Contract sprayers and larger farms need to treat fields that are too wet, steep or tall in crop for a tractor. They need an agricultural crop spraying drone that two people can bring to the field edge on a small trailer, open by hand, fill and fly many times a day. Drop size must be adjustable in flight, from mist to coarse drops. The spraying equipment must come off without tools, for washing or to make way for another load.

The drone works in its own spray, in dust and rain, and is hosed down every evening. It must run on the battery packs that customers' chargers already take, and these must be changed by hand between flights.

It is a middle-priced working machine. The maker builds farm equipment in metal and plastics. Its plant can't mould thick plastic sections free of voids in one shot, and its moulds for large hollow vessels take no metal inserts.

| Target or limit | Value |
|---|---|
| Yearly volume | 4,000 |
| Liquid carried | 50 litres, 50 kg |
| Mass, empty, with batteries | at most 46 kg |
| Power in hover, full | 12 kW at 48 V |
| Spray flow | adjustable, up to at least 20 litres a minute |
| Size in flight, over everything that turns | within 3.2 x 3.2 m |
| Size folded | within 1.2 x 2.0 m |
| Protection of electrics | IP66 |
| Battery pack (given) | 48 V, 962 Wh, 6.7 kg; head 190 x 140 mm, 320 mm high |

**Design reasoning**

**How many rotors fit in 3.2 metres**

At the limits, 46 kg and 50 kg of liquid make 96 kg, or 235 N for each of four rotors. Hover power falls with the square root of disc area, so I compare layouts at the full 3.2 m. Four rotors could each be 1.57 m across, 7.7 m² in all. Six in a ring could only be 1.06 m, 5.3 m², and would need a fifth more power. Six might survive a dead motor and four won't, but the power limit leaves no room for that fifth. I take four.

I settle on 1,397 mm propellers, which keep some 50 mm between neighbouring discs and a span of 2.87 m. Momentum theory with a figure of merit of 0.7 gives 2.7 kW at each shaft: 235^1.5 / √(2 × 1.2 × 1.53) / 0.7. With 90% for motor and controller, that is 12 kW in all. At about 1,700 rpm the torque is 15 N m, which is the rating of a 136 mm outrunner driving the propeller directly; its peak is 29 N m. A gearbox would allow a smaller motor, but adds a part that wears.

Each rotor is canted 4 degrees about its arm. The sideways thrust, 235 × sin 4° = 16 N at 1.04 m, adds 17 N m to the motor's own yaw reaction and costs a quarter of a percent of lift.

At 2,400 rpm thrust would double to about 470 N. The motor's peak torque ends just short of that, so it is a safe load case for the arms; landing loads on the legs are still to be worked out.

**Arms that fold with their wiring inside**

With only the blades folded, the arms alone span over 1.6 m each way, so they have to fold too. Telescopic arms would drag power leads and hoses in and out. I hinge each arm 198 mm from its root. The front arms swing back 142.5 degrees and the rear ones forward 125 degrees, outside them.

A single pin through the middle of the tube would block the wires. Two stub pins instead stand above and below, 28 mm to one side, and the cables pass between them. The pins take 470 × 0.515 = 242 N m over a 64 mm span, so 3.8 kN each, or 53 MPa on a 16 x 4.5 mm bush. A forged clasp and a moulded lever shut the joint; a rubber pad takes up the scatter of the castings.

The tubes are 7075-T6, 50 x 1.5 mm. Where the arm leaves the frame, 747 mm from the rotor, the stress is 351 N m / 2,690 mm³ = 130 MPa. A 40 mm tube of the same wall would see 209 MPa with half the stiffness. The fork's rivet holes weaken the tube more: 470 × 0.597 / 2,690 mm³ = 104 MPa, times 3 for the notch, is about 310 MPa. The alloy yields at 500 MPa, but fatigue there needs a test.

**A frame that closes underneath**

Four arm roots, a battery bay, a nose and two latches all meet in the middle. Milled plates and tube clamps would need little tooling, but many joints to set true on every aircraft. At 4,000 a year a die-cast frame in A380 pays for its tool. It is open below so that its core can draw, and a 2 mm aluminium floor plate closes it. In flight the rotors lift the corners and the load hangs from the middle, so that plate is in tension; sixteen M5 screws beside the arm roots tie it in.

**Carrying the tank, and letting it go**

The tank, legs and pumps form one module under the flight platform. Four TPU seats drop onto cones and fix its place; one over-centre latch on each flank draws the halves together. The liquid weighs 490 N and the module adds its own weight, so each latch carries over 245 N, and nearly twice its load at peak thrust. Bolts would be lighter, but need tools. Two push-in tubes and one plug complete the separation.

The tank is rotationally moulded HDPE with a 3 mm wall. As its mould takes no inserts, threaded ones are melted into blind pockets, so no screw pierces the wall.

**Moving the liquid and breaking it up**

Diaphragm pumps would put valves and seals in the chemical, and need a flow meter. In a peristaltic pump only the hose is wetted, counted turns give the flow, and stopped rollers shut the line. Each pump squeezes two 10 mm hoses and gives about 21 ml a turn, so two at 520 rpm give 21.8 litres a minute. At 2 bar the pressure asks for 0.7 N m; the motor gives 2 N m, which leaves 1.3 for squeezing the hoses.

Pressure nozzles tie drop size to flow. Spinning discs separate them, so a 66 mm disc hangs under each rear arm, behind the sensors. Its torque is mass flow × radius² × speed. At 16,000 rpm, 3.3 litres a minute takes the motor's rated 0.1 N m. At 11 litres a minute the same torque holds only 4,800 rpm, and the drops are coarse.

**Pieces and processes**

Forks, tongues, motor mounts and rails are die-cast in A380, and machined where tubes, pins or motors seat. Trays, flank covers and handles are moulded in glass-filled nylon, the deck cover and hood in ASA. Legs and nose guard are bent tube. The blades are glass-filled nylon too. Each pulls an estimated 5 kN at 2,400 rpm, so the root is 14 mm thick round a 16 mm bronze bush, at 23 MPa. The edge of the hole sees 42 MPa, and its fatigue life must be proved on a spin rig. That is too thick for one shot, so a spar is moulded first and the blade over it.

**250 amperes through the middle**

Two packs drop into a tray at the tail and plug into 300 A sockets. Two copper bars share the current among the arms, 63 A each at 12 kW and 69 A at the 13.3 kW now estimated. The arm leads have no fuse, because one that blew would drop the aircraft. A loom runs inside each arm to a finned speed controller on top of the tube; the rear arms also carry a 10 mm spray line and the atomizer's cable. Rubber bungs, glands and a hatch plug shut the power bay, which breathes through a membrane. The rotor motors stand open to the cooling air, so their windings are potted. Resin in the 36 gaps between the coils, each 2.6 x 15 x 35 mm, and 1 mm deep over both ends makes 60 cm³, about 0.1 kg a motor.

**Building and servicing it**

The module is built round its tank, with the hoses laid into the open pump heads before rotors and covers go on. The platform starts from the frame and its wired floor. Arm stubs are bonded and cross-bolted in, outer arms pinned on, and the leads joined through the deck hatch. Then the platform is lowered onto the module and latched; propellers, batteries and filler caps come last. Pump hoses are reached by three cover screws.

**What holds and what doesn't**

- Volume, 4,000 a year: tooling is chosen for it; cost is not worked out.
- Liquid, 50 litres and 50 kg: to be tested. By its outline the tank holds about 55 litres. At the motors' peak torque the estimated thrust is about 1,800 N (4 × 235 × 29 / 15), against 1,010 N of full weight.
- Empty mass, 46 kg: missed. The pieces come to 51.8 kg and the wires to 1.4 kg, 53.2 kg in all, 16% over. It must lose 7.2 kg, and whatever the thicker arm joints add. That is over a sixth of all but the given packs, more than frame, legs and motor housings can spare; where it comes from is to be worked out.
- Hover power, 12 kW: missed by estimate. At 103 kg it is 13.3 kW, and the motors run at about 16 N m, above their rating. Two packs then last under 9 minutes at full weight (1,924 Wh / 13.3 kW). Taking mass out comes first; as 46 kg only just gives 12 kW, on an assumed figure of merit, hover must then be measured.
- Flow, 20 litres a minute: to be tested; 21.8 is calculated.
- Drop size: adjustable, but mist only up to 3.3 litres a minute from each disc. The drops are yet to be measured.
- Flight size: met, 2.87 x 2.85 m of 3.2 x 3.2 m.
- Folded size: met, about 1.0 x 1.75 m of 1.2 x 2.0 m. The rear blades set the width.
- Handling by two people: needs a trial lift. Without packs it is 39.8 kg, 20 kg each, but the handles sit mid-deck, at arm's length.
- IP66: to be tested. Bare windings in the cooling air would miss it, so the rotor motors' are potted. The resin also shuts gaps that the air could take, so the motors' cooling must be tested too, at 16 N m. Pump motors, antennas, radar and sensor pod are listed without an IP rating, and must be bought with one; that of the given packs must be checked.
- Given packs, changed by hand: met by size, 190 x 140 x 320 mm; each is held by its own catch. Contacts, and 139 A from each pack at 13.3 kW, must be tried on a customer's pack.
- Spraying equipment off without tools: met for tank, legs and pumps; missed for the two spray heads, which stay on the rear arms because their cables run inside to the power bay. Each cable needs a sealed plug at the spray head, and where that is mounted is to be worked out. Knob and tube already undo by hand; the knob's nut is glued into the stalk, as a loose one would drop out. The legs leave with the tank, so another load must bring its own.

Two weak spots remain. Fork and tongue reach an estimated 140 MPa at peak thrust, close to what the casting alloy bears, and need a fatigue test. Thicker walls must first bring that to 107 MPa (160 MPa yield / 1.5), which adds mass. And the loss of one rotor brings the aircraft down. The crew must clear everyone from the planned flight area, and from as far round it as the aircraft can travel while falling, a distance still to be worked out; the flight computer must be set to keep it inside the planned area.

The model that follows has no stronger arm joints, no lighter build and no plugs at the spray heads yet. Release waits for all four:

1. Strengthen the arm joints, test them, the arm tubes and the blades for fatigue, work out the landing loads and settle the safety distance.
2. Test the potted motors against the evening hosing, and their cooling.
3. Lighten the aircraft, or ask the buyer: a higher empty mass, and with it less liquid, or more power from stronger motors?
4. Make the spray heads detachable.

design.py (build123d, millimetres) builds the pieces and their assembly, and ends with product, the parts list, where each made piece names the folder of its shop programs. Its other words: bodies: what moves as one, the first standing still; joins: how the copies of a body hold; joints: a tree, each at 0 in the pose drawn; stops: copies that meet at the end of a range; loops: pins that close a linkage; cables: drawn only; order: each copy with the way it comes from, and how far; show: about six seconds of the product at work; carries: the load of its use; yearly: how many are made in a year; spec: the ratings, loads, sizes and flows of such a product; drives: what moves each axis; tools: tool points with their payload; balances: it walks, flies, swims or balances; harnesses: wires and cables with their ends, holds and runs, cut to length. Part 1 of 5:

FILE: design.py
"""Folding four-rotor crop sprayer with a 50 litre spray module. x is forward, y left, z up."""

import math
from collections import namedtuple
from functools import cache

from build123d import *


X, Y, Z = Vector(1, 0, 0), Vector(0, 1, 0), Vector(0, 0, 1)
DRAFT = 1
COVE = 1.3  # inside corners of the mouldings: half their wall
PITCH = {3: 0.5, 4: 0.7, 5: 0.8, 6: 1, 8: 1.25, 10: 1.5, 12: 1.75}  # ISO 261 coarse
CLEAR = {3: 3.4, 4: 4.5, 5: 5.5, 6: 6.6, 8: 9}  # ISO 273 medium
HEAD_WAY = 9  # lets an M5 cap screw through one wall of a tube, to clamp the other
PILOT = 2.8  # for 3.5 thread-forming screws
BOARD_T = 1.6

# Arms: front left, rear left, rear right, front right. s runs outward along an arm from its root, t across it.
CORNERS = [(1, 1), (-1, 1), (-1, -1), (1, -1)]
FRONT, REAR = (0, 3), (1, 2)
ROOT = (206, 255, 537)
HEADING, DIHEDRAL, CANT = 42.5, 1, 4
ARM_L, FOLD_S, FOLD_T = 713, 198, 28
FOLD_FRONT, FOLD_REAR, REAR_STOWED, BLADE_FOLD, BLADES_ASIDE = 142.5, 139, 125, 84, (-20, 30, 30, -20)
TUBE_D, TUBE_WALL, TUBE_SEAT, BOND_SEAT = 50, 1.5, 50.1, 50.2
INNER_TUBE_S, ARM_BOLT_S, ARM_BOLT_D, ARM_BOLT_L = -113, -54, 6, 90
BLADE_HEADINGS = (85, 17, 12, 32)

# Knuckle: x along the arm from the fold pin's station, y toward the pin.
SLEEVE_D, CORED_D = 57, 49
FORK_START, FORK_STOP, FORK_POCKET, FORK_H = -94, -41, -38, 35
HAUNCH_Z, HAUNCH_ANGLE = 24, 20  # the cheeks thicken inward where they leave the sleeve
FORK_PLAN = [(-100, -40), (71.5, -40), (74, 0), (73.5, 10), (44, 11), (-4, 56, 19), (-40, 29), (-100, 29)]
TONGUE_STOP, TONGUE_END, TONGUE_GAP = 46, 100, 22
TONGUE_PLAN = [(26, -30), (56, -30), (56, 26), (-7, 50, 16), (-24, 17, 15), (24, -8)]
BUSH_D, BUSH_SEAT, FOLD_PIN_D, FOLD_HEAD_D = 18, 33.5, 16, 22
RIVET_D, FORK_RIVETS, TONGUE_RIVETS = 4, [(-82, 90), (-82, -90)], [(72, 35), (72, -35)]  # station and angle from y; they clock the bonded tubes and back up the glue
LOCK_X, LUG_Z, LOCK_PIN_D, LOCK_PIN_L = 60, 42, 5, 32
LEVER_PIVOT, LEVER_W, CLASP_W = (27, 40), 32, 12
CLASP_OPEN, CLASP_END, LEVER_OPEN, LEVER_END, CLIP_Z = 120, 190, 60, 195, 48.6
LEVER_SIDE = [(34, 34.2, 6), (34, 47, 7), (10, 55, 30), (-18, 53, 30), (-43, 31, 8), (-54, 29, 1), (-54, 25.5, 1), (-40, 25.5, 6), (-26, 36.6, 14)]

# Arm tip: x outward and z up, from where the motor's axis crosses the tube's.
MOUNT_X, MOUNT_Z, MOUNT_W, MOUNT_ROOM = (-52, 40), (-30, 52), 38, 33.6
FOOT_X, FOOT_Y, FOOT_Z, FOOT_PLAY, SEAT_CUTTER = (-40, 31), 34, 30, 0.05, 8  # the motor's milled feet stand between milled cheeks, on four ledges
MOTOR_SCREW_X, MOTOR_SCREW_Z = (-29, 21), 38
MOUNT_BOLT_X, GUARD_SCREW_Z = (-32, -4), (-40, 40)
GUARD_END = [(-29, -55, 13), (29, -55, 13), (39, 61, 13), (-39, 61, 13)]
GUARD_L = 60
MOTOR_D, BASE_Z, TOWER_D, TOWER_TOP = 150, 63, 44, 106
BEARING_D, SHAFT_D, BEARING_W = 35, 17, 10  # 6003
BEARING_Z, CIRCLIP_T, CIRCLIP_D = (68, 93), 1.5, 37  # DIN 472 35
STATOR_D, STATOR_Z, STATOR_H = 136, 78, 27
RING_Z, RING_BORE, RING_SPIGOT_D, RING_SPIGOT_L, BELL_STOCK = (73.5, 112), 144, 143.94, 6, 0.5
FLANGE_D, FLANGE_Z, BELL_TOP, YOKE_SCREW = 40, (108, 114), 121, 10.5
YOKE_L, YOKE_W, YOKE_GAP, YOKE_FOOT, YOKE_TOP = 36, 55, 41.6, 8, 174
TEETER_Z, TEETER_D, TEETER = 158, 8, 5
TEETER_PIN_L = YOKE_W  # the nut seats on the pin's shoulder and leaves the clamp its end play
TEETER_BUSH_D, TEETER_BUSH_L = 10, 12  # ISO 3547
BLADE_X, BLADE_T, BLADE_BOLT_D, CLAMP_W, CLAMP_H, CLAMP_SLOT, CLAMP_THROAT = 42, 14, 10, 38, 31, 16, 20
BLADE_EYE, BLADE_BUSH_D = 42, 16  # 5 kN at 2,400 rpm: 23 MPa on the bush, 42 at the edge of the hole
BLADE_BOLT_L = 30  # the shoulder ends inside the clamp, so that the nut sets the friction
SPAR_L, SPAR_EYE, SPAR_DEPTH, SPAR_CHORD, SPAR_PIP_D = 120, 35, 0.38, (0.08, 0.8), 3  # depth and chord as shares of the blade's
PROP_D = 1397
# Blade stations from its pivot: place, chord, pitch, thickness, sweep, rise.
BLADE_ROWS = [(22, 40, 0, 13.4, 0, 0), (44, 44, 9, 11.5, -2, 0), (80, 80, 18, 7.6, -11, -1), (125, 114, 19, 5.7, -19, -2), (190, 112, 16, 5.5, -18, 1),
              (290, 96, 12, 5, -14, 6), (410, 76, 9, 4.2, -9, 13), (540, 55, 7.5, 3.2, -6, 21), (620, 42, 6.5, 2.6, -5, 27), (PROP_D / 2 - BLADE_X, 30, 6, 2.2, -8, 30)]
ESC_X, ESC_W, ESC_Z, ESC_BOARD_Z = (-206, -62), 31, (28, 56), 47.5
ESC_MID = sum(ESC_X) / 2
RIM_BREAK = 0.6  # leads case and lens into the saddle, and clears its rounded corner
RIM_Z, LENS_X = ESC_Z[0] + RIM_BREAK, -224.5
ESC_BOARD, ESC_BOARD_HOLES = (132, 52), [(x, y) for x in (-61, -10, 61) for y in (-21, 21)]
HEAT_PAD_T, HEAT_GAP = 1.5, 1.15  # the four screws round the pad squeeze it by a quarter
SUPPLY_PADS, PHASE_PAD_X, PHASE_PAD_D = (-49, 4.2, 4), 58.5, 6  # place and hole
ESC_SCREW_X, ESC_SCREW_Z, PHASE_MOUTH, PHASE_Y, PHASE_Z = (-191, -121), 33, -70, (-11, 0, 11), 41
LAMP_Z, LAMP_PIPE_D, LAMP_PIPE_L = 42, 5, 11.5
SADDLE_X, STRAP_X, STRAP_SCREW_Y = (-228, -58), (-218, -68), 31
WIRE_HOLE_X, WIRE_HOLE_D, HOSE_HOLE_X, HOSE_HOLE_D = -189, 20, (-132, -108), 18
STALK_PIVOT, STALK_LEAN, STALK_SWING, STALK_FACE, STALK_END, STALK_BORE = (-18, 0, -78), 10, 26, -6, -175, 37
STALK_SHAPE = [(0, -28), (16, -28, 3), (17, -42), (15, -72, 60), (22, -138, 120), (20.5, STALK_END), (0, STALK_END)]
FEED_Z, ATOMIZER_SCREW_Z, ATOMIZER_END, DISC_D, DISC_Z = -146, -170, -216, 66, -229
ATOMIZER_D, ATOMIZER_Z, ATOMIZER_FEET, JACKET_D, NOZZLE_D = 25, (-210, -122), (-9.5, 9.5), 30, 12
SEAL_Z, SEAL_SEAT_D, COLLAR_Z, COLLAR_T, VALVE_MOUTH = (-164, -161.2), 33.6, -130, 5, (0, 9, 24)

# Centre frame.
FRAME_X, FRAME_Y, BLOCK_S, BLOCK_T, BULKHEAD_S = 115, 178, -32, 44, -108
FRAME_Z, DECK_Z, PLATEAU_Z, FRAME_WALL, FRAME_TOP = 498, 578, 584, 2.5, 3
HATCH, FLOOR_T = 78, 2
FLOOR_Z = FRAME_Z - FLOOR_T
EARS, EAR_D = [(184, 168), (57, 184)], 16
ROOT_SCREW_ST, ROOT_RIB_R, ROOT_THREAD = [(-38, 38), (-74, 39)], 6.2, 11  # the floor ties the arm roots together, by two M5 screws under each cheek
ANTENNA_ST, ANTENNA_CIRCLE = (-77, 0), 22
ANTENNA_WAY, AERIAL_NOTCH_T = 13, -32  # the SMA plug passes a notch in the bulkhead and a hole in the deck
COVER_S, COVER_SCREWS = -113, [(39, -16), (39, 16), (-34, 0)]
SEAM_S, SEAM_STRIP, SEAM_SCREW_T = -148, (12, 72, 2), 29
HANDLE_Y, HANDLE_T, HANDLE_SCREW = 110, 34, (72, 16)
HANDLE_SIDE = [(0, 104), (55, 104, 12), (90, 72, 12), (90, 0), (55, 0), (55, 62, 10), (41, 77, 10), (0, 77)]
SEAT_X, SEAT_Y, SEAT_D, SEAT_H = 92, 166, 38, 19
CONE_D, CONE_H, CONE_ANGLE = 34, 24, 10
LATCH_PIVOT, TRUNNION, TRUNNION_D, LATCH_W, LATCH_OPEN = (20, 9), (17, 33), 12, 40, 75
LATCH_CATCH = (12.5, 52)  # a pin in the lever snaps into a spring clip on the base, and keeps a slack latch shut
LATCH_SCREWS = [(x, z) for x in (-26, 26) for z in (20, 58)]
LATCH_SIDE = [(12, 1, 6), (29, 1, 7), (29, 44, 10), (18, 62, 10), (16, 92, 3), (8, 92, 3), (4, 66), (4, 56), (8, 42)]
BAIL_D, BAIL_X, BAIL_DROP, BAIL_TOP, BAIL_R = 6, 33, 71.4, 15, 10
KEEPER_W, KEEPER_T, KEEPER_Y, KEEPER_LIP, KEEPER_SCREWS = 46, 4, (166, 206), 10, [(-12, 176), (12, 176)]
BUS_X, BUS_Z, BUS_SIZE, BUS_POSTS = (-8, -62), 514, (32, 132, 3), (-40, 40)  # plus, minus
BUS_STUDS = [(8, 58), (-8, 58), (-8, -58), (8, -58), (-6, 20), (-6, -20), (8, 0)]  # four arms, two packs, the board
HUB_X, HUB_BOARD, HUB_BOARD_HOLES, STANDOFF_H = 62, (64, 150), [(x, y) for x in (-27, 27) for y in (-70, 70)], 8
HOSE_PORT, MODULE_PORT, PORT_D, DRAIN_D, BREATHER = (-62, 112), (-96, 0), 16, 20, (0, 150)
LINE_D, LOOM_D, ATOMIZER_LEAD_D, MODULE_LEAD_D, SENSOR_LEAD_D, COAX_D = 10, 11.5, 5.4, 7, 4.4, 1.37
# Supply, gauges with a second supply, unit bus and motor bus: no two of the computer's plugs have the same number of pins
COMPUTER_PLUGS = [["+12V", "GND"], ["+12V", "VBAT_SENSE", "V12_SENSE", "TEMP", "GND"], ["CAN2_H", "CAN2_L", "GND"], ["ARM", "CAN_H", "CAN_L", "GND"]]
COMPUTER_LEAD_D = [3, 3.5, 3.1, 3.3]
BUNG_S, BUNG_T, LOOM_WAY, LINE_WAY, ATOMIZER_WAY = -110, 5, (0, 12), (-4, -13), (9.5, -11)
TIE_MOUNTS = [(30, 118), (-36, 124)]  # front and rear arms

# Nose and tail.
NOSE_PLAN = [(FRAME_X - 1.4, 72), (150, 72, 30), (316, 55, 12)]
DECK_PLAN = [(-100, 100, 24), (100, 100, 14), (140, 72, 14), (316, 55, 12)]
ROOF_Z, ROOF_X, ROOF_SLOPE, ROOF_W, ROOF_FALL, SKIN = 662, 60, 13, 44, 32, 2.5
DECK_SCREWS = [(-106, -50), (-106, 50), (98, -107), (98, 107)]
HOOD_EDGE = [(340, 579), (250, 579), (236, 611), (196, 621), (146, 611), (66, 651), (-14, 659), (-14, 700)]
HOOD_SCREWS = [(0, -26), (0, 26), (296, 0)]
NOSE_SCREWS = [(y, z) for y in (-54, 54) for z in (515, 562)]
COMPUTER_X, COMPUTER_Z, COMPUTER_H = 220, 521, 38
COMPUTER_PLAN = [(-85, 36, 3), (-72, 44, 3), (70, 44, 3), (85, 30, 3)]
DAMPERS = [(x, y) for x in (-38, 54) for y in (-40, 40)]
CASE_SCREWS = [(x, y) for x in (-62, 36) for y in (-39, 39)]
FLIGHT_BOARD, FLIGHT_BOARD_HOLES = (140, 60), [(x, y) for x in (-48, 65) for y in (-25, 25)]
LEAD_Y, LEAD_Z, LAMPS = [-27, -22, -14.4, -4.8, 4.8, 14.4, 22, 27], 11.8, [(-22, y) for y in (-9, -3, 3, 9)]
RADAR_X, RADAR_Z, RADAR_D, RADAR_L = 372, 551, 104, 178
RADAR_LEAD = (338, -20, 511.5)
RADAR_EAR_X, RADAR_EAR_Z, RADAR_EAR_T = 297, (513, 563), 3
RADAR_SCREWS = [(RADAR_X + x, y) for x in (-14, 14) for y in (-32, 32)]
POD_X, POD_SCREWS = (312, 396), [(x, y) for x in (326, 340) for y in (-58, 58)]
GUARD_D, GUARD_WALL, GUARD_R, GUARD_SCREW_X = 14, 3, 32, (84, 104)
GUARD_PATH = [(76, 98, FLOOR_Z - GUARD_D / 2), (140, 98, FLOOR_Z - GUARD_D / 2), (272, 58, 400)]
TRAY_PLAN, TRAY_Z = [(-110, 100), (-164, 152, 20), (-338, 152, 26)], (472, 560)
TRAY_SCREWS = [(s * y, z) for s in (1, -1) for y, z in ((92, 508), (92, 542), (18, 542))]
PACK_X, PACK_Y, PACK_SIZE, PACK_HEAD, SOCKET_X, SOCKET_Y = -236, 74, (190, 140, 320), 65, -160, 26
PACK_PLAY, CATCH_BITE, TRAY_DECK = 0.7, 3, 3.5
PACK_PORT_Z, PACK_PORT_D, PACK_LEADS = 526, 25, [(0, 5.8, 10.1), (0, -5.8, 10.1), (8.5, 0, 3.5)]  # plus, minus and data: y, z and size

# Spray module.
MODULE_X, LEG_D, LEG_WALL = 23, 30, 1.5
LEG_R = 67  # the tightest bend that the tube bears
LEG_TOP, LEG_TOE, LEG_HEEL, LEG_ARCH = (218, 201, 444), (374, 242, 15), (154, 242, 15), (100, 226, 181)
LEG_TURN, LEG_SOCKET, LEG_END, LEG_BOLTS, ARCH_SCREW_X = 30, 49, 108, (66, 94), 36
RAIL_Y, RAIL_Z, RAIL_WELLS = (127, 186), (425, 463), [(MODULE_X - 62, 150), (MODULE_X + 28, 150)]
TANK_X, TANK_Y, TANK_BACK, TANK_DIP, TANK_WALL, KEEL_SLOPE = (-148, 240), 355, -70, 415, 3, 25.5
CAP_AT, CAP_LEAN, CAP_D, CAP_H, NECK_D, NECK_TOP, MOUTH_D = (6, 317, 478), 20, 123, 27, 109, -4.5, 82
THREAD_LEAD, THREAD_TURNS, THREAD_DEPTH, THREAD_PLAY, THREAD_BEHIND, THREAD_START = 6, 2, 3, 0.8, 2.45, -21  # of the necks
INSERT_D, INSERT_L, POCKET_L = 11, 12.7, 14  # the inserts are melted into blind pockets, so that no screw pierces the wall
VENT_D, VENT_AT = 6, (0, 14)  # each cap's valve lets in 11 litres of air a minute
SUMP_Z, STUB_D, STUB_L, STUB_BORE = 83, 40, 22, 24
PUMP_X, PUMP_Y, PUMP_Z, PUMP_H, PUMP_FOOT = -117, 60, 140, 56, 47
PUMP_SCREWS = [(y, z) for y in (-45, 45) for z in (22, 50)]
PUMP_COVER_SCREWS = [(27, -30), (27, 30), (-40, 0)]
TRACK_R, ROLLER_D, ROLLER_R, ROLLER_Z, SPIDER_T = 33.8, 20, 19.6, (5, 45), 4  # the rollers squeeze the hose's two walls by a sixth
PUMP_SHAFT_D, PUMP_FLAT, GEAR_CIRCLE = 8, 3, 17.5
JOURNAL_D, JOURNAL_L = 5.98, 5  # the shaft's end slides in a sealed 686 bearing, so the cover goes on and off by hand
HOSE_D, HOSE_BORE, HOSE_Y, HOSE_Z = 15, 10, 25, (14, 36)
MANIFOLD_X, MANIFOLD_TOP, CHAMBER_Z, CHAMBER_SCREW = -118, 112, 68, 15
HEADER_X, OUTLET_Y, BARB_L = -122, 14, 16
COUPLING_AT, COUPLING_SCREW, COUPLING_MOUTH = (-92, 112, 338), 15, 22
BOX_Z, BOX_SIZE, BOX_SCREW_Y = 350, (150, 70, 36), 65
SPRAY_BOARD, SPRAY_BOARD_HOLES, SPRAY_BOARD_Z = (116, 58), [(x, y) for x in (-53, 53) for y in (-24, 24)], 9
LID_SCREWS, LID_PORTS = [(x, y) for x in (-66, 66) for y in (-26, 26)], [(-40, 6), (40, 6), (22, 14)]  # pumps, level sensor
MODULE_SOCKET_Z, MODULE_SOCKET_D = 24, 16
SENSOR_X, SENSOR_SCREW_Y = -20, 30  # it looks down into the sump


# Sketches and features

Drilling = namedtuple("Drilling", "at along d depth tap thread ream flat", defaults=(0, 0, False, False))


def sin(angle):
    return math.sin(math.radians(angle))


def cos(angle):
    return math.cos(math.radians(angle))


def tan(angle):
    return math.tan(math.radians(angle))


def level(z):
    """The sketch plane (x, y) at a height."""
    return Plane.XY.offset(z)


def across(x):
    """The sketch plane (y, z) at a station."""
    return Plane.YZ.offset(x)


def beside(y):
    """The sketch plane (x, z) at a distance from the middle."""
    return Plane.XZ.offset(-y)


def outline(points, plane):
    """A sketch through corners (u, v) or (u, v, radius)."""
    spots, ends = [Vector(*p[:2]) for p in points], []
    for k, (spot, point) in enumerate(zip(spots, points)):
        radius = point[2] if len(point) > 2 else 0
        back, on = (spots[k - 1] - spot).normalized(), (spots[(k + 1) % len(spots)] - spot).normalized()
        half = back.get_angle(on) / 2
        ends.append([spot + back * radius / tan(half), spot + (back + on).normalized() * (radius / sin(half) - radius), spot + on * radius / tan(half)] if radius > 0 else [spot])
    edges = []
    for here, there in zip(ends, ends[1:] + ends[:1]):
        if len(here) == 3:
            edges.append(Edge.make_three_point_arc(*here))
        if (there[0] - here[-1]).length > 1e-6:
            edges.append(Edge.make_line(here[-1], there[0]))
    return plane * Face(Wire(edges))


def inset(points, by):
    """The corners of an outline that lies so far inside another."""
    spots = [Vector(*p[:2]) for p in points]
    turn = math.copysign(1, sum(a.cross(b).Z for a, b in zip(spots, spots[1:] + spots[:1])))
    moved = []
    for k, (spot, point) in enumerate(zip(spots, points)):
        a, b = (spot - spots[k - 1]).normalized(), (spots[(k + 1) % len(spots)] - spot).normalized()
        to = spot + Z.cross(a + b) * (turn * by / (1 + a.dot(b)))
        radius = max(point[2] - by * math.copysign(1, turn * a.cross(b).Z), 0) if len(point) > 2 and point[2] else 0
        moved.append((to.X, to.Y, radius))
    return moved


def oblong(u0, u1, v0, v1, radius=0):
    return [(u0, v0, radius), (u1, v0, radius), (u1, v1, radius), (u0, v1, radius)]


def centred(length, width, radius=0):
    return oblong(-length / 2, length / 2, -width / 2, width / 2, radius)


def about_u(half):
    """A half outline, completed by its image in the first axis."""
    return [*half, *((p[0], -p[1], *p[2:]) for p in half[::-1])]


def about_v(half):
    """A half outline, completed by its image in the second axis."""
    half = [p for p in half if p[0]]
    return [*half, *((-p[0], *p[1:]) for p in half[::-1])]


def circle_of(radius, count, first=0):
    return [(radius * cos(first + 360 * k / count), radius * sin(first + 360 * k / count)) for k in range(count)]


def pad(sketch, way, draft=0, mode=Mode.ADD):
    """Extrudes a sketch by a vector; with draft it narrows on the way."""
    extrude(sketch if sketch.normal_at().dot(way) > 0 else Face(sketch.mirror(Plane(sketch)).wrapped), way.length, dir=way.normalized(), taper=draft, mode=mode)


def cut(sketch, way, draft=0):
    pad(sketch, way, draft, Mode.SUBTRACT)


def trim(sketch, way, draft=0):
    pad(sketch, way, draft, Mode.INTERSECT)


def post(d, at, way, draft=0, mode=Mode.ADD):
    turned([(0, 0), (d / 2, 0), (d / 2 - way.length * tan(draft), way.length), (0, way.length)], at, way, mode)


def well(d, at, way, draft=0):
    post(d, at, way, draft, Mode.SUBTRACT)


def turned(points, at=(0, 0, 0), way=Z, mode=Mode.ADD):
    """Revolves corners (radius, height) about an axis."""
    way = way.normalized()
    out = Plane(at, z_dir=way).x_dir.rotate(Axis((0, 0, 0), way), 37)
    revolve(outline(points, Plane(at, x_dir=out, z_dir=out.cross(way))), Axis(at, way), mode=mode)


def slice_off(at, way):
    """Takes away all that lies beyond a plane."""
    split(bisect_by=Plane(at, z_dir=way), keep=Keep.BOTTOM)


def folds(body):
    """The angle by which a body's skin turns at each edge; it is negative in an inside corner."""
    faces = {}
    for face in body.faces():
        for edge in face.edges():
            faces.setdefault(edge, []).append(face)
    normals = {edge: [face.normal_at(edge @ 0.5) for face in pair] for edge, pair in faces.items() if len(pair) == 2 and edge.length > 0.01}
    return {edge: math.copysign(a.get_angle(b), a.cross(b).dot(edge % 0.5)) for edge, (a, b) in normals.items()}


def creases(body):
    """The edges at which a body's faces don't run smoothly into each other."""
    return [edge for edge, angle in folds(body).items() if abs(angle) > 3]


def inside_corners(body):
    return [edge for edge, angle in folds(body).items() if angle < -20]


def gate_flat(at, way, side, width, height):
    """A flat for a mould's gate on a leaning wall; it keeps the gate's stub off the face that seats"""
    pad(outline(oblong(-1, 0, -width / 2 - 0.5, width / 2 + 0.5), Plane(at, x_dir=way, z_dir=side)), side * (height + 0.3), DRAFT)


def pocket(sketch, way, draft, radius=COVE):
    """Cuts a room whose walls meet its floor in a radius."""
    with BuildPart(mode=Mode.PRIVATE) as room:
        pad(sketch, way, draft)
        fillet(room.faces().sort_by(Axis((0, 0, 0), way))[-1].edges(), radius)
    add(room.part, mode=Mode.SUBTRACT)


def drilled(at, along, d, depth):
    return Drilling(Vector(at), along, d, depth)


def reamed(at, along, d, depth):
    return Drilling(Vector(at), along, d, depth, ream=True)


def spotted(at, along, d, depth):
    return Drilling(Vector(at), along, d, depth, flat=True)


def tapped(at, along, size, thread):
    return Drilling(Vector(at), along, round(size - PITCH[size], 1), thread + 2.5 * PITCH[size], size, thread)


def drill(holes):
    """Cuts holes as drill, reamer, spot facer and tap leave them."""
    tools = []
    for hole in holes:
        mouth = [(hole.tap / 2, -1), (hole.tap / 2, hole.thread), (hole.d / 2, hole.thread)] if hole.tap else [(hole.d / 2, -1)]
        with BuildPart(mode=Mode.PRIVATE) as tool:
            turned([(0, -1), *mouth, (hole.d / 2, hole.depth), (0, hole.depth + (0 if hole.flat else 0.3 * hole.d))], hole.at, hole.along)
        tools.append(tool.part)
    for tool in tools:
        add(tool, clean=tool is tools[-1], mode=Mode.SUBTRACT)  # faces are merged once, after the last hole


def bent(points, radius, d, bore=0):
    """Sweeps a rod or tube along straights joined by bends."""
    with BuildLine(mode=Mode.PRIVATE) as path:
        FilletPolyline(*points, radius=radius)
    start = Plane(points[0], z_dir=Vector(points[1]) - Vector(points[0]))
    sweep(Face(Wire.make_circle(d / 2, start), [Wire.make_circle(bore / 2, start)] if bore else []), path.wire())


def facing(at, way=Z):
    """The place of a screw, nut or ring whose z points that way."""
    return Plane(Vector(at), z_dir=way).location


def on_arm(s, t):
    """Where a point of the front left arm lies in plan."""
    return ROOT[0] + s * cos(HEADING) - t * sin(HEADING), ROOT[1] + s * sin(HEADING) + t * cos(HEADING)


def point(place, *at):
    return (place * Pos(*at)).position


def heading(place, way):
    return point(place, *way) - place.position


# Places

HANDS = [sx * sy for sx, sy in CORNERS]  # 1: the rotor turns anticlockwise and the arm folds to its left
HEADINGS = [sy * (HEADING if sx > 0 else 180 - HEADING) for sx, sy in CORNERS]
BLOCKS = [Pos(sx * ROOT[0], sy * ROOT[1], 0) * Rot(0, 0, turn) for (sx, sy), turn in zip(CORNERS, HEADINGS)]
ARMS = [block * Pos(0, 0, ROOT[2]) * Rot(0, -DIHEDRAL, 0) for block in BLOCKS]
KNUCKLES = [arm * Pos(FOLD_S, 0, 0) * Rot(90 - 90 * hand, 0, 0) for arm, hand in zip(ARMS, HANDS)]
TIPS = [arm * Pos(ARM_L, 0, 0) * Rot(CANT * hand, 0, 0) for arm, hand in zip(ARMS, HANDS)]
ROTORS = [tip * Rot(0, 0, blade - turn) for tip, blade, turn in zip(TIPS, BLADE_HEADINGS, HEADINGS)]
BLADES = [[rotor * Rot(0, 0, turn) * Pos(BLADE_X, 0, TEETER_Z) for turn in (0, 180)] for rotor in ROTORS]
BRACKETS = [TIPS[k] * Pos(*STALK_PIVOT) * Rot(0, 0, 90 + 90 * HANDS[k]) for k in REAR]
STALKS = [bracket * Rot(0, STALK_LEAN * HANDS[k], 0) for bracket, k in zip(BRACKETS, REAR)]
ARM_BOLT_Z = ROOT[2] + ARM_BOLT_S * sin(DIHEDRAL)
CHEEK_T = BLOCK_T - (ARM_BOLT_Z - FRAME_Z) * tan(DRAFT)
CHEEKS = [block * Pos(0, hand * CHEEK_T, ARM_BOLT_Z) * Rot(-hand * (90 - DRAFT), 0, 0) for block, hand in zip(BLOCKS, HANDS)]
SIDES = [Rot(0, 0, 0), Rot(0, 0, 180)]
FLANKS = [side * Pos(0, FRAME_Y, FRAME_Z) * Rot(DRAFT, 0, 0) for side in SIDES]
HANDLES = [side * Pos(0, HANDLE_Y, DECK_Z) * Rot(-DRAFT, 0, 0) for side in SIDES]
ANTENNAS = [BLOCKS[k] * Pos(*ANTENNA_ST, PLATEAU_Z) for k in FRONT]
FORWARD, REARWARD = Vector(cos(DRAFT), 0, sin(DRAFT)), Vector(-cos(DRAFT), 0, sin(DRAFT))
COMPUTER = Pos(COMPUTER_X, 0, COMPUTER_Z)
LEGS = [Pos(MODULE_X, 0, 0) * side for side in SIDES]
CAPS = [Pos(CAP_AT[0], sy * CAP_AT[1], CAP_AT[2]) * Rot(-sy * CAP_LEAN, 0, 0) for sy in (1, -1)]
PUMPS = [Pos(PUMP_X, sy * PUMP_Y, PUMP_Z) for sy in (1, -1)]
MANIFOLDS = [pump * Pos(MANIFOLD_X, sy * HOSE_Y, 0) for pump, sy in zip(PUMPS, (1, -1))]
SPRAY_BOX = Plane((TANK_BACK, 0, BOX_Z), x_dir=-Y, z_dir=-X).location


def on_end_wall(sx, y, z):
    """A point of the frame's front or rear face."""
    return Vector(sx * (FRAME_X - (z - FRAME_Z) * tan(DRAFT)), y, z)


def on_nose_side(s, x, z):
    """A place on the outside of the nose tray's left (1) or right wall: x forward along it, z out of it."""
    (x0, y0, _), (x1, y1, _) = NOSE_PLAN[1:]
    along = Vector(x1 - x0, s * (y1 - y0)).normalized()
    out = Z.cross(along) * s
    return Plane(Vector(x0, s * y0, z) + along * (x - x0) / along.X - out * (DECK_Z - z) * tan(DRAFT), x_dir=along, z_dir=out - Z * tan(DRAFT)).location


# Arms and their knuckles

def rivet_holes(rivets, d, place=Location()):
    return [drilled(point(place, x, d / 2 * cos(angle), d / 2 * sin(angle)), heading(place, (0, -cos(angle), -sin(angle))), RIVET_D + 0.1, 5) for x, angle in rivets]


INNER_TUBE_END, OUTER_TUBE_START, OUTER_TUBE_END = FOLD_S + FORK_STOP, FOLD_S + TONGUE_STOP - ARM_L, MOUNT_X[1] - 1
INNER_TUBE_HOLES = [reamed((ARM_BOLT_S, TUBE_D / 2, 0), -Y, ARM_BOLT_D, TUBE_D + 2), *rivet_holes(FORK_RIVETS, TUBE_D, Pos(FOLD_S, 0, 0))]
OUTER_TUBE_HOLES = [*(drilled((x, 0, s * TUBE_D / 2), -Z * s, d, 5) for x in MOUNT_BOLT_X for s, d in ((1, HEAD_WAY), (-1, 5.2))), drilled((WIRE_HOLE_X, 0, TUBE_D / 2), -Z, WIRE_HOLE_D, 8),
                    *(hole for k in FRONT for hole in rivet_holes(TONGUE_RIVETS, TUBE_D, TIPS[k].inverse() * KNUCKLES[k]))]  # the tongue covers the other hand's rivet holes


def make_inner_tube():
    with BuildPart() as tube:
        post(TUBE_D, (INNER_TUBE_S, 0, 0), X * (INNER_TUBE_END - INNER_TUBE_S))
        well(TUBE_D - 2 * TUBE_WALL, (INNER_TUBE_S, 0, 0), X * (INNER_TUBE_END - INNER_TUBE_S))
        drill(INNER_TUBE_HOLES)
    return tube.part


@cache
def make_front_tube():
    with BuildPart() as tube:
        post(TUBE_D, (OUTER_TUBE_START, 0, 0), X * (OUTER_TUBE_END - OUTER_TUBE_START))
        well(TUBE_D - 2 * TUBE_WALL, (OUTER_TUBE_START, 0, 0), X * (OUTER_TUBE_END - OUTER_TUBE_START))
        drill(OUTER_TUBE_HOLES)
    return tube.part


def make_rear_tube():
    with BuildPart() as tube:
        add(make_front_tube())
        # the hose and the atomizer's cable leave by a slot underneath
        r = HOSE_HOLE_D / 2
        cut(outline(oblong(HOSE_HOLE_X[0] - r, HOSE_HOLE_X[1] + r, -r, r, r), level(-TUBE_D / 2 - 1)), Z * 8)
    return tube.part


def make_slot_liner():
    """Keeps the slot's edge off hose and cable"""
    r = HOSE_HOLE_D / 2 + 0.2
    slot = oblong(HOSE_HOLE_X[0] - r, HOSE_HOLE_X[1] + r, -r, r, r)
    with BuildPart() as liner:
        pad(outline(slot, level(0)), -Z * TUBE_D)
        cut(outline(inset(slot, 1.2), level(0)), -Z * TUBE_D)
        turned(oblong(TUBE_D / 2 - TUBE_WALL - 0.6, TUBE_D / 2 + 0.8, WIRE_HOLE_X, 0), way=X, mode=Mode.INTERSECT)
    return liner.part


def make_front_bung():
    """Shuts the power bay off from the open knuckle; sealant fills the gaps between the loom's wires"""
    with BuildPart() as bung:
        post(TUBE_D - 2 * TUBE_WALL + 0.8, (0, 0, -BUNG_T / 2), Z * BUNG_T)
        well(LOOM_D, (*LOOM_WAY, -BUNG_T / 2), Z * BUNG_T)
    return bung.part


def make_rear_bung():
    with BuildPart() as bung:
        add(make_front_bung())
        for way, d in ((LINE_WAY, LINE_D), (ATOMIZER_WAY, ATOMIZER_LEAD_D)):
            well(d, (*way, -BUNG_T / 2), Z * BUNG_T)
    return bung.part


def make_arm_boot():
    """It is stretched over the tube by 5 %, and its rim presses on the frame."""
    r, rim = 0.95 * TUBE_D / 2, BLOCK_S - 1.2
    with BuildPart() as boot:
        turned([(r, 0), (28, 0), (28.5, -4), (32, -4, 2), (37, rim), (34.6, rim), (30, -7), (26.8, -7), (26.3, -14), (r, -14)])
    return boot.part


CRADLE = about_u([(-SLEEVE_D / 2, 28.8, 20), (60, 30.4)])
FORK_HOLES = [*(spotted((0, FOLD_T, s * FORK_H), -Z * s, FOLD_HEAD_D + 3, FORK_H - BUSH_SEAT) for s in (1, -1)),
              reamed((0, FOLD_T, BUSH_SEAT), -Z, BUSH_D, 2 * FORK_H),
              *(reamed((LOCK_X + 12, 0, s * LUG_Z), -X, LOCK_PIN_D, 26) for s in (1, -1)), *rivet_holes(FORK_RIVETS, SLEEVE_D)]
FORK_RECESS = [(-36, -13, 3), (42, -13, 3), (42, 4, 3), (28, 13, 4), (-36, 13, 3)]


@cache
def fork_casting():
    with BuildPart() as fork:
        pad(outline(about_u([(-32.3, FORK_H - 1, 24.5), (0, FORK_H), (60, FORK_H - 1.2)]), across(FORK_START)), X * 180)
        turned([(0, FORK_START), (SLEEVE_D / 2, FORK_START), (SLEEVE_D / 2, -45), (38, -38), (66, -14), (66, 90), (0, 90)], way=X, mode=Mode.INTERSECT)
        trim(outline(FORK_PLAN, level(-50)), Z * 100)
        with BuildPart(mode=Mode.SUBTRACT):  # the cradle that the tongue swings into
            pad(outline(CRADLE, across(FORK_POCKET - 3)), X * 130)
            slice_off((FORK_POCKET, 0, 0), Vector(-cos(1.5), -sin(1.5), 0))
            for s in (1, -1):
                slice_off((FORK_POCKET, 0, s * HAUNCH_Z), Vector(-sin(HAUNCH_ANGLE), -sin(1.5), s * cos(HAUNCH_ANGLE)))
        for s in (1, -1):  # the sunken panel on each cheek
            cut(outline(FORK_RECESS, level(s * (FORK_H + 0.5))), -Z * s * 3.3, 20)
        for s in (1, -1):  # lugs for the clasp below and the lever above; the fork is turned over for the other hand
            for x in (LOCK_X - 9, LOCK_X + 9):
                with BuildPart():
                    for way in (Y, -Y):
                        pad(outline(oblong(x - 2.7, x + 2.7, s * 32, s * 52), beside(0)), way * 14, 2)
                    trim(outline([(-12, s * 33), (-5.5, s * (LUG_Z + 6), 6), (5.5, s * (LUG_Z + 6), 6), (9, s * 33)], across(x - 4)), X * 8)
        well(CORED_D, (FORK_START, 0, 0), X * 60, 1.3)
    return fork.part


def make_fork():
    with BuildPart() as fork:
        add(fork_casting())
        turned([(0, FORK_START), (BOND_SEAT / 2 + 0.6, FORK_START), (BOND_SEAT / 2, FORK_START + 0.6), (BOND_SEAT / 2, FORK_STOP), (0, FORK_STOP)], way=X, mode=Mode.SUBTRACT)
        drill(FORK_HOLES)
    return fork.part


TONGUE_H, PIVOT_BOSS, FOLD_THREAD = 28, 12.5, 10
FOLD_PILOT_D, FOLD_PILOT_L = 12, 2.5  # takes the pin's side load off its thread
PIVOT_TAPS = [tapped((0, FOLD_T, s * TONGUE_H), -Z * s, FOLD_THREAD, PIVOT_BOSS + 4) for s in (1, -1)]
PIVOT_SEATS = [spotted(tap.at, tap.along, FOLD_PILOT_D, FOLD_PILOT_L + 0.3) for tap in PIVOT_TAPS]
TONGUE_POCKET = [(10, 21, 4), (43, 19.6, 1.5), (41, 24, 1.5), (10, 37, 4)]  # well rounded, with a full wall round the fold pin
TONGUE_HOLES = [*PIVOT_TAPS, *rivet_holes(TONGUE_RIVETS, SLEEVE_D)]


def tongue_window():
    """The room that the cables pass."""
    with BuildPart(mode=Mode.PRIVATE) as window:
        pad(outline(oblong(-40, 70, -TONGUE_GAP - 0.5, TONGUE_GAP + 0.5), across(-30)), X * 80, 1.3)
        trim(outline([(-30, -40), (60, -40), (60, 18), (6, 39), (5, 70), (-30, 70)], level(-30)), Z * 60)
        turned([(0, -30), (66, -30), (64, 1), (27, 42), (22, 44), (0, 44)], way=X, mode=Mode.INTERSECT)
        for s in (1, -1):  # bosses give the fold pins a diameter of thread
            with BuildPart(mode=Mode.SUBTRACT):
                pad(outline([(-8.5, FOLD_T - 8.4, 8), (50, FOLD_T - 9.7), (50, 45), (12, 45), (3, FOLD_T + 8.7), (-8.5, FOLD_T + 8.4, 8)], level(s * 30)), -Z * s * 20)
                slice_off((0, 0, s * (TONGUE_H - PIVOT_BOSS)), Vector(-sin(1.3), 0, -s * cos(1.3)))
    return window.part


@cache
def tongue_casting():
    with BuildPart() as tongue:
        for way in (Z, -Z):
            pad(outline(TONGUE_PLAN, level(0)), way * TONGUE_H, 1.5)
        turned([(0, -30), (70, -30), (70, 2), (27, 50), (0, 50)], way=X, mode=Mode.INTERSECT)
        trim(outline([(-8, -40), (70, -40), (70, 40), (-8, 40), (-9, 0)], across(-40)), X * 100)
        r = SLEEVE_D / 2
        turned([(0, 36), (r, 37), (r, 77), (33, 77.5, 1), (33, 83, 1), (r + 1, 84), (r + 1, 90), (r - 0.5, 91), (r - 0.5, TONGUE_END), (0, TONGUE_END)], way=X)
        add(tongue_window(), mode=Mode.SUBTRACT)
        for s in (1, -1):  # the bosses are cored from outside
            well(8.2, (0, FOLD_T, s * TONGUE_H), -Z * s * (PIVOT_BOSS + 1), 1.5)
            cut(outline(TONGUE_POCKET, level(s * TONGUE_H)), -Z * s * 7, 5)
        well(CORED_D, (TONGUE_END, 0, 0), -X * 58, 1.3)
    return tongue.part


def make_tongue():
    with BuildPart() as tongue:
        add(tongue_casting())
        turned([(0, TONGUE_END), (BOND_SEAT / 2 + 0.6, TONGUE_END), (BOND_SEAT / 2, TONGUE_END - 0.6), (BOND_SEAT / 2, TONGUE_STOP), (0, TONGUE_STOP)], way=X, mode=Mode.SUBTRACT)
        drill(TONGUE_HOLES + PIVOT_SEATS)
    return tongue.part


FOLD_PIN_HEAD = BUSH_SEAT + 1.25 - TONGUE_H
FOLD_PIN_THREAD, FOLD_PIN_TOP, FOLD_PIN_KEY, FOLD_PIN_SOCKET = PIVOT_BOSS + 0.5, FOLD_PIN_HEAD + 3, 6, 4


def fold_pin_profile(thread_d=FOLD_THREAD):
    r, pilot = FOLD_PIN_D / 2 - 0.03, FOLD_PILOT_D / 2 - 0.02
    return [(0, -FOLD_PIN_THREAD), (thread_d / 2, -FOLD_PIN_THREAD), (thread_d / 2, -FOLD_PILOT_L), (pilot - 0.4, -FOLD_PILOT_L), (pilot, 0.4 - FOLD_PILOT_L), (pilot, 0),
            (r - 0.3, 0), (r, 0.3), (r, FOLD_PIN_HEAD), (FOLD_HEAD_D / 2, FOLD_PIN_HEAD), (FOLD_HEAD_D / 2, FOLD_PIN_TOP - 1), (FOLD_HEAD_D / 2 - 1.5, FOLD_PIN_TOP), (0, FOLD_PIN_TOP)]


def make_fold_pin():
    with BuildPart() as pin:
        turned(fold_pin_profile())
        cut(outline(circle_of(FOLD_PIN_KEY / 2 / cos(30), 6), level(FOLD_PIN_TOP)), -Z * FOLD_PIN_SOCKET)
    return pin.part


CLASP_PAD = (10, 20, 3)
CLASP_FACE = SLEEVE_D / 2 + 0.75 * CLASP_PAD[2]
CLASP_SIDE = [(-6.5, -LUG_Z - 6, 5), (20, -LUG_Z - 5, 16), (39.8, -18, 30), (39.8, 20, 30), (32, LEVER_PIVOT[1], 1), (23, LEVER_PIVOT[1], 1), (21, 25, 2), (CLASP_FACE, 13, 4), (CLASP_FACE, -13, 4),
              (21, -24, 2), (15, -36, 3), (-6.5, -36, 5)]
CLASP_HOLES = [drilled((CLASP_W / 2, 0, -LUG_Z), -X, LOCK_PIN_D + 0.1, CLASP_W + 1), reamed((11.8, *LEVER_PIVOT), -X, LOCK_PIN_D, 25)]


@cache
def clasp_forging():
    with BuildPart() as clasp:
        for way in (X, -X):
            pad(outline(CLASP_SIDE, across(0)), way * CLASP_W / 2, 3)
            post(13, (0, *LEVER_PIVOT), way * 11.8, 3)
    return clasp.part


def make_clasp():
    with BuildPart() as clasp:
        add(clasp_forging())
        drill(CLASP_HOLES)
    return clasp.part


def make_clasp_pad():
    """Squeezed by a quarter, it takes up the castings' scatter and keeps the tongue on its stop"""
    with BuildPart() as sheet:
        pad(outline(centred(*CLASP_PAD[:2], 2), level(0)), Z * CLASP_PAD[2])
    return sheet.part


def make_lock_lever():
    with BuildPart() as lever:
        pad(outline(LEVER_SIDE, across(-LEVER_W / 2)), X * LEVER_W)
        with BuildPart(mode=Mode.SUBTRACT):
            pad(outline(oblong(-12.7, 12.7, -60, 50), level(20)), Z * 40, DRAFT)
            trim(outline([(44, 20), (44, 58), (12, 58), (11.5, 50.8), (-17, 49.8, 27), (-39, 30), (-40, 20)], across(-20)), X * 40)
        well(LOCK_PIN_D + 0.2, (-LEVER_W / 2, *LEVER_PIVOT), X * LEVER_W)
        # the hook draws the clasp tight on its ramp; at the top its face is square to the pull, so that no load opens it
        r = LOCK_PIN_D / 2
        cut(outline([(-r - 1.5, 34), (r + 1.5, 34), (r + 0.8, LUG_Z + r, r), (-r, LUG_Z + r, r), (-r - 0.1, LUG_Z - 3)], across(-20)), X * 40)
        post(6, (0, 0, 51), Z * (CLIP_Z - 51), 3)
        well(1.7, (0, 0, CLIP_Z), Z * 8)
    return lever.part


def make_lever_clip():
    """Snaps over the catch pin and keeps the lock lever shut"""
    jaw = [(2.6, CLIP_Z), (2.6, 44), (2.8, 43), (2.8, 41.4), (2.2, 39.9), (3.3, 38), (2.95, 37.8), (1.75, 39.9), (2.4, 41.5), (2.4, 43), (2.2, 44), (2.2, CLIP_Z - 0.4)]
    with BuildPart() as clip:
        pad(outline(about_v(jaw[:6])[6:] + jaw + about_v(jaw[6:])[6:], across(-4)), X * 8)
        well(2.4, (0, 0, CLIP_Z), -Z * 0.4)
    return clip.part


# Motor mounts and tip guards

def cheek_screw(x, s):
    """The seat of a motor screw on a cheek of the mount, and the way that its head looks."""
    return Vector(x, s * (MOUNT_W - MOTOR_SCREW_Z * tan(DRAFT)), MOTOR_SCREW_Z), Vector(0, s * cos(DRAFT), sin(DRAFT))


MOTOR_SCREWS = [cheek_screw(x, s) for s in (1, -1) for x in MOTOR_SCREW_X]
MOTOR_SEAT = oblong(FOOT_X[0] - 3, FOOT_X[1] + 3, -FOOT_Y, FOOT_Y, SEAT_CUTTER / 2 + 0.5)
MOUNT_HOLES = [*(drilled(at, -way, CLEAR[6], 7) for at, way in MOTOR_SCREWS), *(drilled((x, 0, MOUNT_Z[0]), Z, CLEAR[5], 7) for x in MOUNT_BOLT_X),
               *(tapped((MOUNT_X[1] - abs(z) * tan(DRAFT), 0, z), -X, 4, 8) for z in GUARD_SCREW_Z)]


@cache
def mount_casting():
    (x0, x1), (z0, z1) = MOUNT_X, MOUNT_Z
    with BuildPart() as mount:
        for way in (Z * z1, Z * z0):
            pad(outline(oblong(x0, x1, -MOUNT_W, MOUNT_W, 6), level(0)), way, DRAFT)
        for s in (1, -1):
            slice_off((0, s * MOUNT_W, -9), Vector(0, s, -1))
        slice_off((x0, 0, 30), Vector(-22, 0, 12))
        for s in (1, -1):  # the facet along each cheek
            pad(outline(oblong(x0 + 7, x1 - 8, -9, 9), beside(s * (MOUNT_W - 0.5))), Y * s * 3.5, 50)
            for up in (1, -1):
                slice_off((0, s * (MOUNT_W + 2.7), 0), Vector(0, s, up * tan(3)))
        with BuildPart():  # the apron behind the guard
            pad(outline(oblong(x1 - 6.5, x1, -30, 30), level(0)), -Z * 49, DRAFT)
            trim(outline([(-30, 0), (-22, -49, 8), (22, -49, 8), (30, 0)], across(x1 - 10)), X * 12)
        with BuildPart(mode=Mode.SUBTRACT):
            pad(outline(oblong(x0 + 4.5, x1 - 4.5, -MOUNT_ROOM, MOUNT_ROOM, 4), level(z1)), -Z * (z1 + TUBE_SEAT / 2 + 0.2), 1.2)
            pad(outline(oblong(x0 - 2, x0 + 12, -MOUNT_ROOM, MOUNT_ROOM), level(z1)), -Z * (z1 - 32), 1.2)
            for s in (1, -1):
                slice_off((0, s * MOUNT_W, -4), Vector(0, s, -1))
    return mount.part


def make_motor_mount():
    with BuildPart() as mount:
        add(mount_casting())
        cut(outline(MOTOR_SEAT, level(MOUNT_Z[1])), Z * (FOOT_Z - 1 - MOUNT_Z[1]))
        well(TUBE_SEAT, (MOUNT_X[0] - 1, 0, 0), X * 100)
        drill(MOUNT_HOLES)
    return mount.part


GUARD_BACK, GUARD_SEAT = MOUNT_X[1], 4


def make_tip_guard():
    x0, x1 = GUARD_BACK, GUARD_BACK + GUARD_L
    waist = [(x1 + 5, 70), (x1, 70), (x1, 48, 4), (x1 - 8, 40, 8), (x1 - 11, -30, 8), (x1 - 5, -38, 4), (x1 - 7, -60), (x1 + 5, -60)]
    with BuildPart() as guard:
        pad(outline(GUARD_END, across(x0)), X * (GUARD_L + 2), 3)
        cut(outline(waist, beside(-50)), Y * 100)
        fillet([e for e in guard.edges() if e.bounding_box().min.X > x0 + 20 and (e.bounding_box().size.Y < 30 or abs(e.center().Z) > 51)], 3.5)
        cut(outline(inset(GUARD_END, 2.3), across(x0)), X * (GUARD_L - 20), 3)
        with BuildPart(mode=Mode.SUBTRACT):  # the hollow rim round the sunken panel
            pad(outline(inset(GUARD_END, 7), across(x1 - 20)), X * 5, 3)
            cut(outline(inset(GUARD_END, 13), across(x1 - 20)), X * 6, -3)
        cut(outline(oblong(-29, 29, 47, 53.5, 3), across(x1 - 20)), X * 15, 1.5)
        for s in (1, -1):
            cut(outline(oblong(s * 8.5, s * 22, -48.5, -38.5, 3), across(x1 - 20)), X * 10, 1.5)
            cut(outline(oblong(s * 22, s * 31, 24, 50, 3), across(x1 - 20)), X * 8.5, 1.5)
        cut(outline([(-14, -34, 8), (14, -34, 8), (20, 43, 8), (-20, 43, 8)], across(x1)), -X * 16.5, 12)
        for z in range(-18, 31, 8):
            cut(outline(oblong(-7, 7, z - 1.5, z + 1.5), across(x1 - 16.5)), -X * 1)
        for z in GUARD_SCREW_Z:
            post(16, (x1 - 14, 0, z), -X * (GUARD_L - 14 + abs(z) * tan(DRAFT) - 0.1), 1.5)
            well(10.5, (x1 + 1, 0, z), -X * (GUARD_L + 1 - GUARD_SEAT), 1)
            well(CLEAR[4], (x0 - 1, 0, z), X * 6)
    return guard.part


# Rotor motors

LEDGE_X = (-34, 25)
BASE_HOLES = [tapped(at - way * (abs(at.Y) - FOOT_Y), -way, 6, 11) for at, way in MOTOR_SCREWS]
LIP_D = 30


@cache
def base_casting():
    r = MOTOR_D / 2
    with BuildPart() as base:
        turned([(16.9, BASE_Z), (r - 2, BASE_Z), (r, BASE_Z + 2), (r - 0.3, 72), (r - 2.6, 72), (r - 3.2, BASE_Z + 3, 1), (24.5, BASE_Z + 3, 1), (24, STATOR_Z), (TOWER_D / 2 + 0.9, STATOR_Z),
                (TOWER_D / 2 + 0.4, TOWER_TOP), (LIP_D / 2, TOWER_TOP), (LIP_D / 2, BEARING_Z[1] + BEARING_W), (15.9, BEARING_Z[1] + BEARING_W)])
        for s in (1, -1):  # the feet lie against the cheeks of the mount
            pad(outline(oblong(*FOOT_X, s * (FOOT_Y - 6.8), s * (FOOT_Y + 1), 3), level(BASE_Z)), Z * (FOOT_Z - BASE_Z), 1.2)
            cut(outline([(-20, FOOT_Z), (-16, 54, 5), (8, 54, 5), (12, FOOT_Z)], beside(s * (FOOT_Y - 8))), Y * s * 10)
            for x in LEDGE_X:
                pad(outline(oblong(x - 2.3, x + 2.3, s * FOOT_Y, s * (MOUNT_W - 0.5)), level(BASE_Z)), Z * (MOUNT_Z[1] - 0.5 - BASE_Z), 2)
        pad(outline(oblong(r - 2, r, -7, 7), level(BASE_Z + 2)), Z * 3, 1.5)  # land for the gate
        for x, y in circle_of(58, 12, 15):
            well(17, (x, y, BASE_Z + 3), -Z * 3, 3)
        cut(outline(oblong(-43, -27, -16, 16, 5), level(BASE_Z + 3)), -Z * 3, 3)  # way for the phase leads
    return base.part

def make_motor_base():
    with BuildPart() as base:
        add(base_casting())
        r, groove = BEARING_D / 2, BEARING_Z[0] - CIRCLIP_T - 0.1
        turned([(0, BASE_Z), (r + 0.5, BASE_Z), (r, BASE_Z + 0.5), (r, groove), (CIRCLIP_D / 2, groove), (CIRCLIP_D / 2, BEARING_Z[0]), (r, BEARING_Z[0]),
                (r, BEARING_Z[1] + BEARING_W), (0, BEARING_Z[1] + BEARING_W)], mode=Mode.SUBTRACT)
        turned([(TOWER_D / 2, STATOR_Z), (26, STATOR_Z), (26, TOWER_TOP), (TOWER_D / 2 - 0.5, TOWER_TOP), (TOWER_D / 2, TOWER_TOP - 0.5)], mode=Mode.SUBTRACT)
        for s in (1, -1):
            cut(outline(oblong(-50, 50, s * (FOOT_Y - FOOT_PLAY), s * 45), level(MOUNT_Z[1])), -Z * 30)
        drill(BASE_HOLES)
    return base.part


YOKE_SCREWS = [(sx * YOKE_SCREW, sy * YOKE_SCREW) for sx, sy in CORNERS]
BELL_HOLES = [reamed((0, 0, BELL_TOP), -Z, SHAFT_D, 9), *(drilled((x, y, BELL_TOP), -Z, CLEAR[5], 8) for x, y in YOKE_SCREWS),
              *(drilled((x, y, RING_Z[1] + 2.6), -Vector(x, y).normalized(), 3, 8) for x, y in circle_of(MOTOR_D / 2, 24, 7.5))]


@cache
def bell_casting():
    r, spigot, shoulder, end = MOTOR_D / 2, RING_SPIGOT_D / 2 + BELL_STOCK, RING_Z[1] - BELL_STOCK, RING_Z[1] - RING_SPIGOT_L
    with BuildPart() as bell:
        turned([(7.8, BELL_TOP + BELL_STOCK), (33.5, BELL_TOP + BELL_STOCK), (34.5, BELL_TOP - 0.3), (r - 1.2, BELL_TOP - 1.5), (r - 0.2, BELL_TOP - 2.5), (r, shoulder), (spigot + 0.2, shoulder), (spigot, end),
                (r - 5.2, end), (r - 5.8, BELL_TOP - 4, 1), (24, BELL_TOP - 3, 1), (22, FLANGE_Z[1] - BELL_STOCK), (8.2, FLANGE_Z[1] - BELL_STOCK)])
        for turn in range(0, 360, 30):  # fan ribs draw air up past the potted windings
            pad(outline(oblong(21, r - 5, -1.3, 1.3), level(BELL_TOP - 2.5).rotated((0, 0, turn))), -Z * 4.4, 3)
    return bell.part


def make_motor_bell():
    with BuildPart() as bell:
        add(bell_casting())
        for stock in (oblong(0, 40, BELL_TOP, BELL_TOP + 1), oblong(0, 23, FLANGE_Z[1] - 1, FLANGE_Z[1]), oblong(RING_SPIGOT_D / 2, MOTOR_D, RING_Z[0], RING_Z[1])):
            turned(stock, mode=Mode.SUBTRACT)
        drill(BELL_HOLES)
    return bell.part


SHAFT_END, SHAFT_TOP, SHOULDER_D = BEARING_Z[0] + 0.3, BELL_TOP + 5, 22
SHAFT_HOLES = [tapped((0, 0, SHAFT_END), Z, 8, 16), drilled((0, 0, SHAFT_TOP), -Z, 11, 31), *(tapped((x, y, FLANGE_Z[1]), -Z, 5, 8) for x, y in YOKE_SCREWS)]


def make_motor_shaft():
    r, seat = SHAFT_D / 2, BEARING_Z[1] + BEARING_W
    with BuildPart() as shaft:
        turned([(0, SHAFT_END), (r - 0.6, SHAFT_END), (r, SHAFT_END + 0.6), (r, seat), (SHOULDER_D / 2, seat), (SHOULDER_D / 2, FLANGE_Z[0]), (FLANGE_D / 2, FLANGE_Z[0]),
                (FLANGE_D / 2, FLANGE_Z[1]), (r - 0.02, FLANGE_Z[1]), (r - 0.02, SHAFT_TOP - 0.6), (r - 0.62, SHAFT_TOP), (0, SHAFT_TOP)])
        drill(SHAFT_HOLES)
    return shaft.part


INNER_SPACER_D, INNER_SPACER_WALL = 22, 2
SPACER_D, SPACER_WALL, SPACER_L = 34, 1.5, BEARING_Z[1] - BEARING_Z[0] - BEARING_W


def make_bearing_spacer():
    return ring(SPACER_D - 2 * SPACER_WALL, SPACER_D, SPACER_L)


def make_inner_spacer():
    """The shaft screw's pull passes through it, and not through the balls"""
    return ring(INNER_SPACER_D - 2 * INNER_SPACER_WALL, INNER_SPACER_D, SPACER_L)


def make_stator():
    with BuildPart() as stator:
        turned([(TOWER_D / 2 + 0.02, STATOR_Z), (STATOR_D / 2, STATOR_Z), (STATOR_D / 2, STATOR_Z + STATOR_H), (46, STATOR_Z + STATOR_H), (46, STATOR_Z + 5), (26, STATOR_Z + 5),
                (26, STATOR_Z + STATOR_H), (TOWER_D / 2 + 0.02, STATOR_Z + STATOR_H)])
        with BuildSketch(level(STATOR_Z - 4)):
            with PolarLocations(58, 36):
                Rectangle(15, 7.5)
        extrude(amount=STATOR_H + 8)
    return stator.part


def make_magnet_ring():
    with BuildPart() as rotor:
        turned(oblong(RING_BORE / 2, MOTOR_D / 2, *RING_Z))
        with BuildSketch(level(STATOR_Z)):
            with PolarLocations(STATOR_D / 2 + 2.6, 42):
                Rectangle(4, 8.5)
        extrude(amount=STATOR_H)
    return rotor.part


# Propellers

LEDGE_Y, LEDGE_Z = 16, TEETER_Z - (CLAMP_H / 2 + YOKE_L / 2 * sin(TEETER)) / cos(TEETER)  # the ends of two ledges stop the clamp
YOKE_SECTION = about_v([(YOKE_W / 2, BELL_TOP, 2), (YOKE_W / 2, YOKE_TOP, 4), (YOKE_GAP / 2, YOKE_TOP, 2), (YOKE_GAP / 2, LEDGE_Z, 1), (LEDGE_Y, LEDGE_Z, 0.5), (LEDGE_Y, BELL_TOP + YOKE_FOOT, 1)])
YOKE_HOLES = [reamed((0, YOKE_W / 2, TEETER_Z), -Y, TEETER_D, YOKE_W + 2), reamed((0, 0, BELL_TOP), Z, SHAFT_D, YOKE_FOOT + 2),
              *(drilled((x, y, BELL_TOP), Z, CLEAR[5], YOKE_FOOT + 1) for x, y in YOKE_SCREWS)]


def make_hub_yoke():
    with BuildPart() as yoke:
        pad(outline(YOKE_SECTION, across(-YOKE_L / 2)), X * YOKE_L)
        drill(YOKE_HOLES)
    return yoke.part


PAD_SIZE = (YOKE_L, 12, TEETER_Z - CLAMP_H / 2 - BELL_TOP - YOKE_FOOT + 0.5)


def make_teeter_pad():
    with BuildPart() as block:
        pad(outline(centred(*PAD_SIZE[:2], 3), level(0)), Z * PAD_SIZE[2], 3)
        for x in (-11, 0, 11):
            well(5, (x, 0, 0), Z * (PAD_SIZE[2] - 4), 3)
    return block.part


CLAMP_HOLES = [*(spotted((0, s * (CLAMP_W / 2 + 1), 0), -Y * s, 18, 1) for s in (1, -1)), reamed((0, CLAMP_W / 2, 0), -Y, TEETER_BUSH_D, CLAMP_W + 2)]


@cache
def clamp_forging():
    reach = BLADE_X + 17
    with BuildPart() as clamp:
        for way in (Z, -Z):
            pad(outline(about_u([(-reach, 17, 15), (-14, CLAMP_W / 2 + 1, 30), (14, CLAMP_W / 2 + 1, 30), (reach, 17, 15)]), level(0)), way * CLAMP_H / 2, 3)
        cut(outline(centred(30, 22, 6), level(CLAMP_H / 2)), -Z * 7, 10)
    return clamp.part


def make_blade_clamp():
    with BuildPart() as clamp:
        add(clamp_forging())
        for s in (1, -1):
            cut(outline(oblong(s * CLAMP_THROAT, s * 70, -30, 30), level(-CLAMP_SLOT / 2)), Z * CLAMP_SLOT)
            well(BLADE_BOLT_D, (s * BLADE_X, 0, -CLAMP_H / 2), Z * CLAMP_H)
        drill(CLAMP_HOLES)
    return clamp.part


def blade_stations(count=26):
    """The blade's rows at even steps of the root of its span, on a curve that never overshoots them."""
    spans = [math.sqrt(row[0]) for row in BLADE_ROWS]
    rates = [[(v - u) / (t - s) for u, v in zip(a, b)] for a, b, s, t in zip(BLADE_ROWS, BLADE_ROWS[1:], spans, spans[1:])]
    slopes = [rates[0], *([2 * p * q / (p + q) if p * q > 0 else 0 for p, q in zip(a, b)] for a, b in zip(rates, rates[1:])), rates[-1]]
    for i in range(count):
        span = spans[0] + (spans[-1] - spans[0]) * i / (count - 1)
        k = max(j for j in range(len(spans) - 1) if spans[j] <= span)
        h = spans[k + 1] - spans[k]
        t = (span - spans[k]) / h
        row = [(1 + 2 * t) * (1 - t) ** 2 * a + t * (1 - t) ** 2 * h * p + t * t * (3 - 2 * t) * b + t * t * (t - 1) * h * q for a, b, p, q in zip(BLADE_ROWS[k], BLADE_ROWS[k + 1], slopes[k], slopes[k + 1])]
        yield (span ** 2, *row[1:])
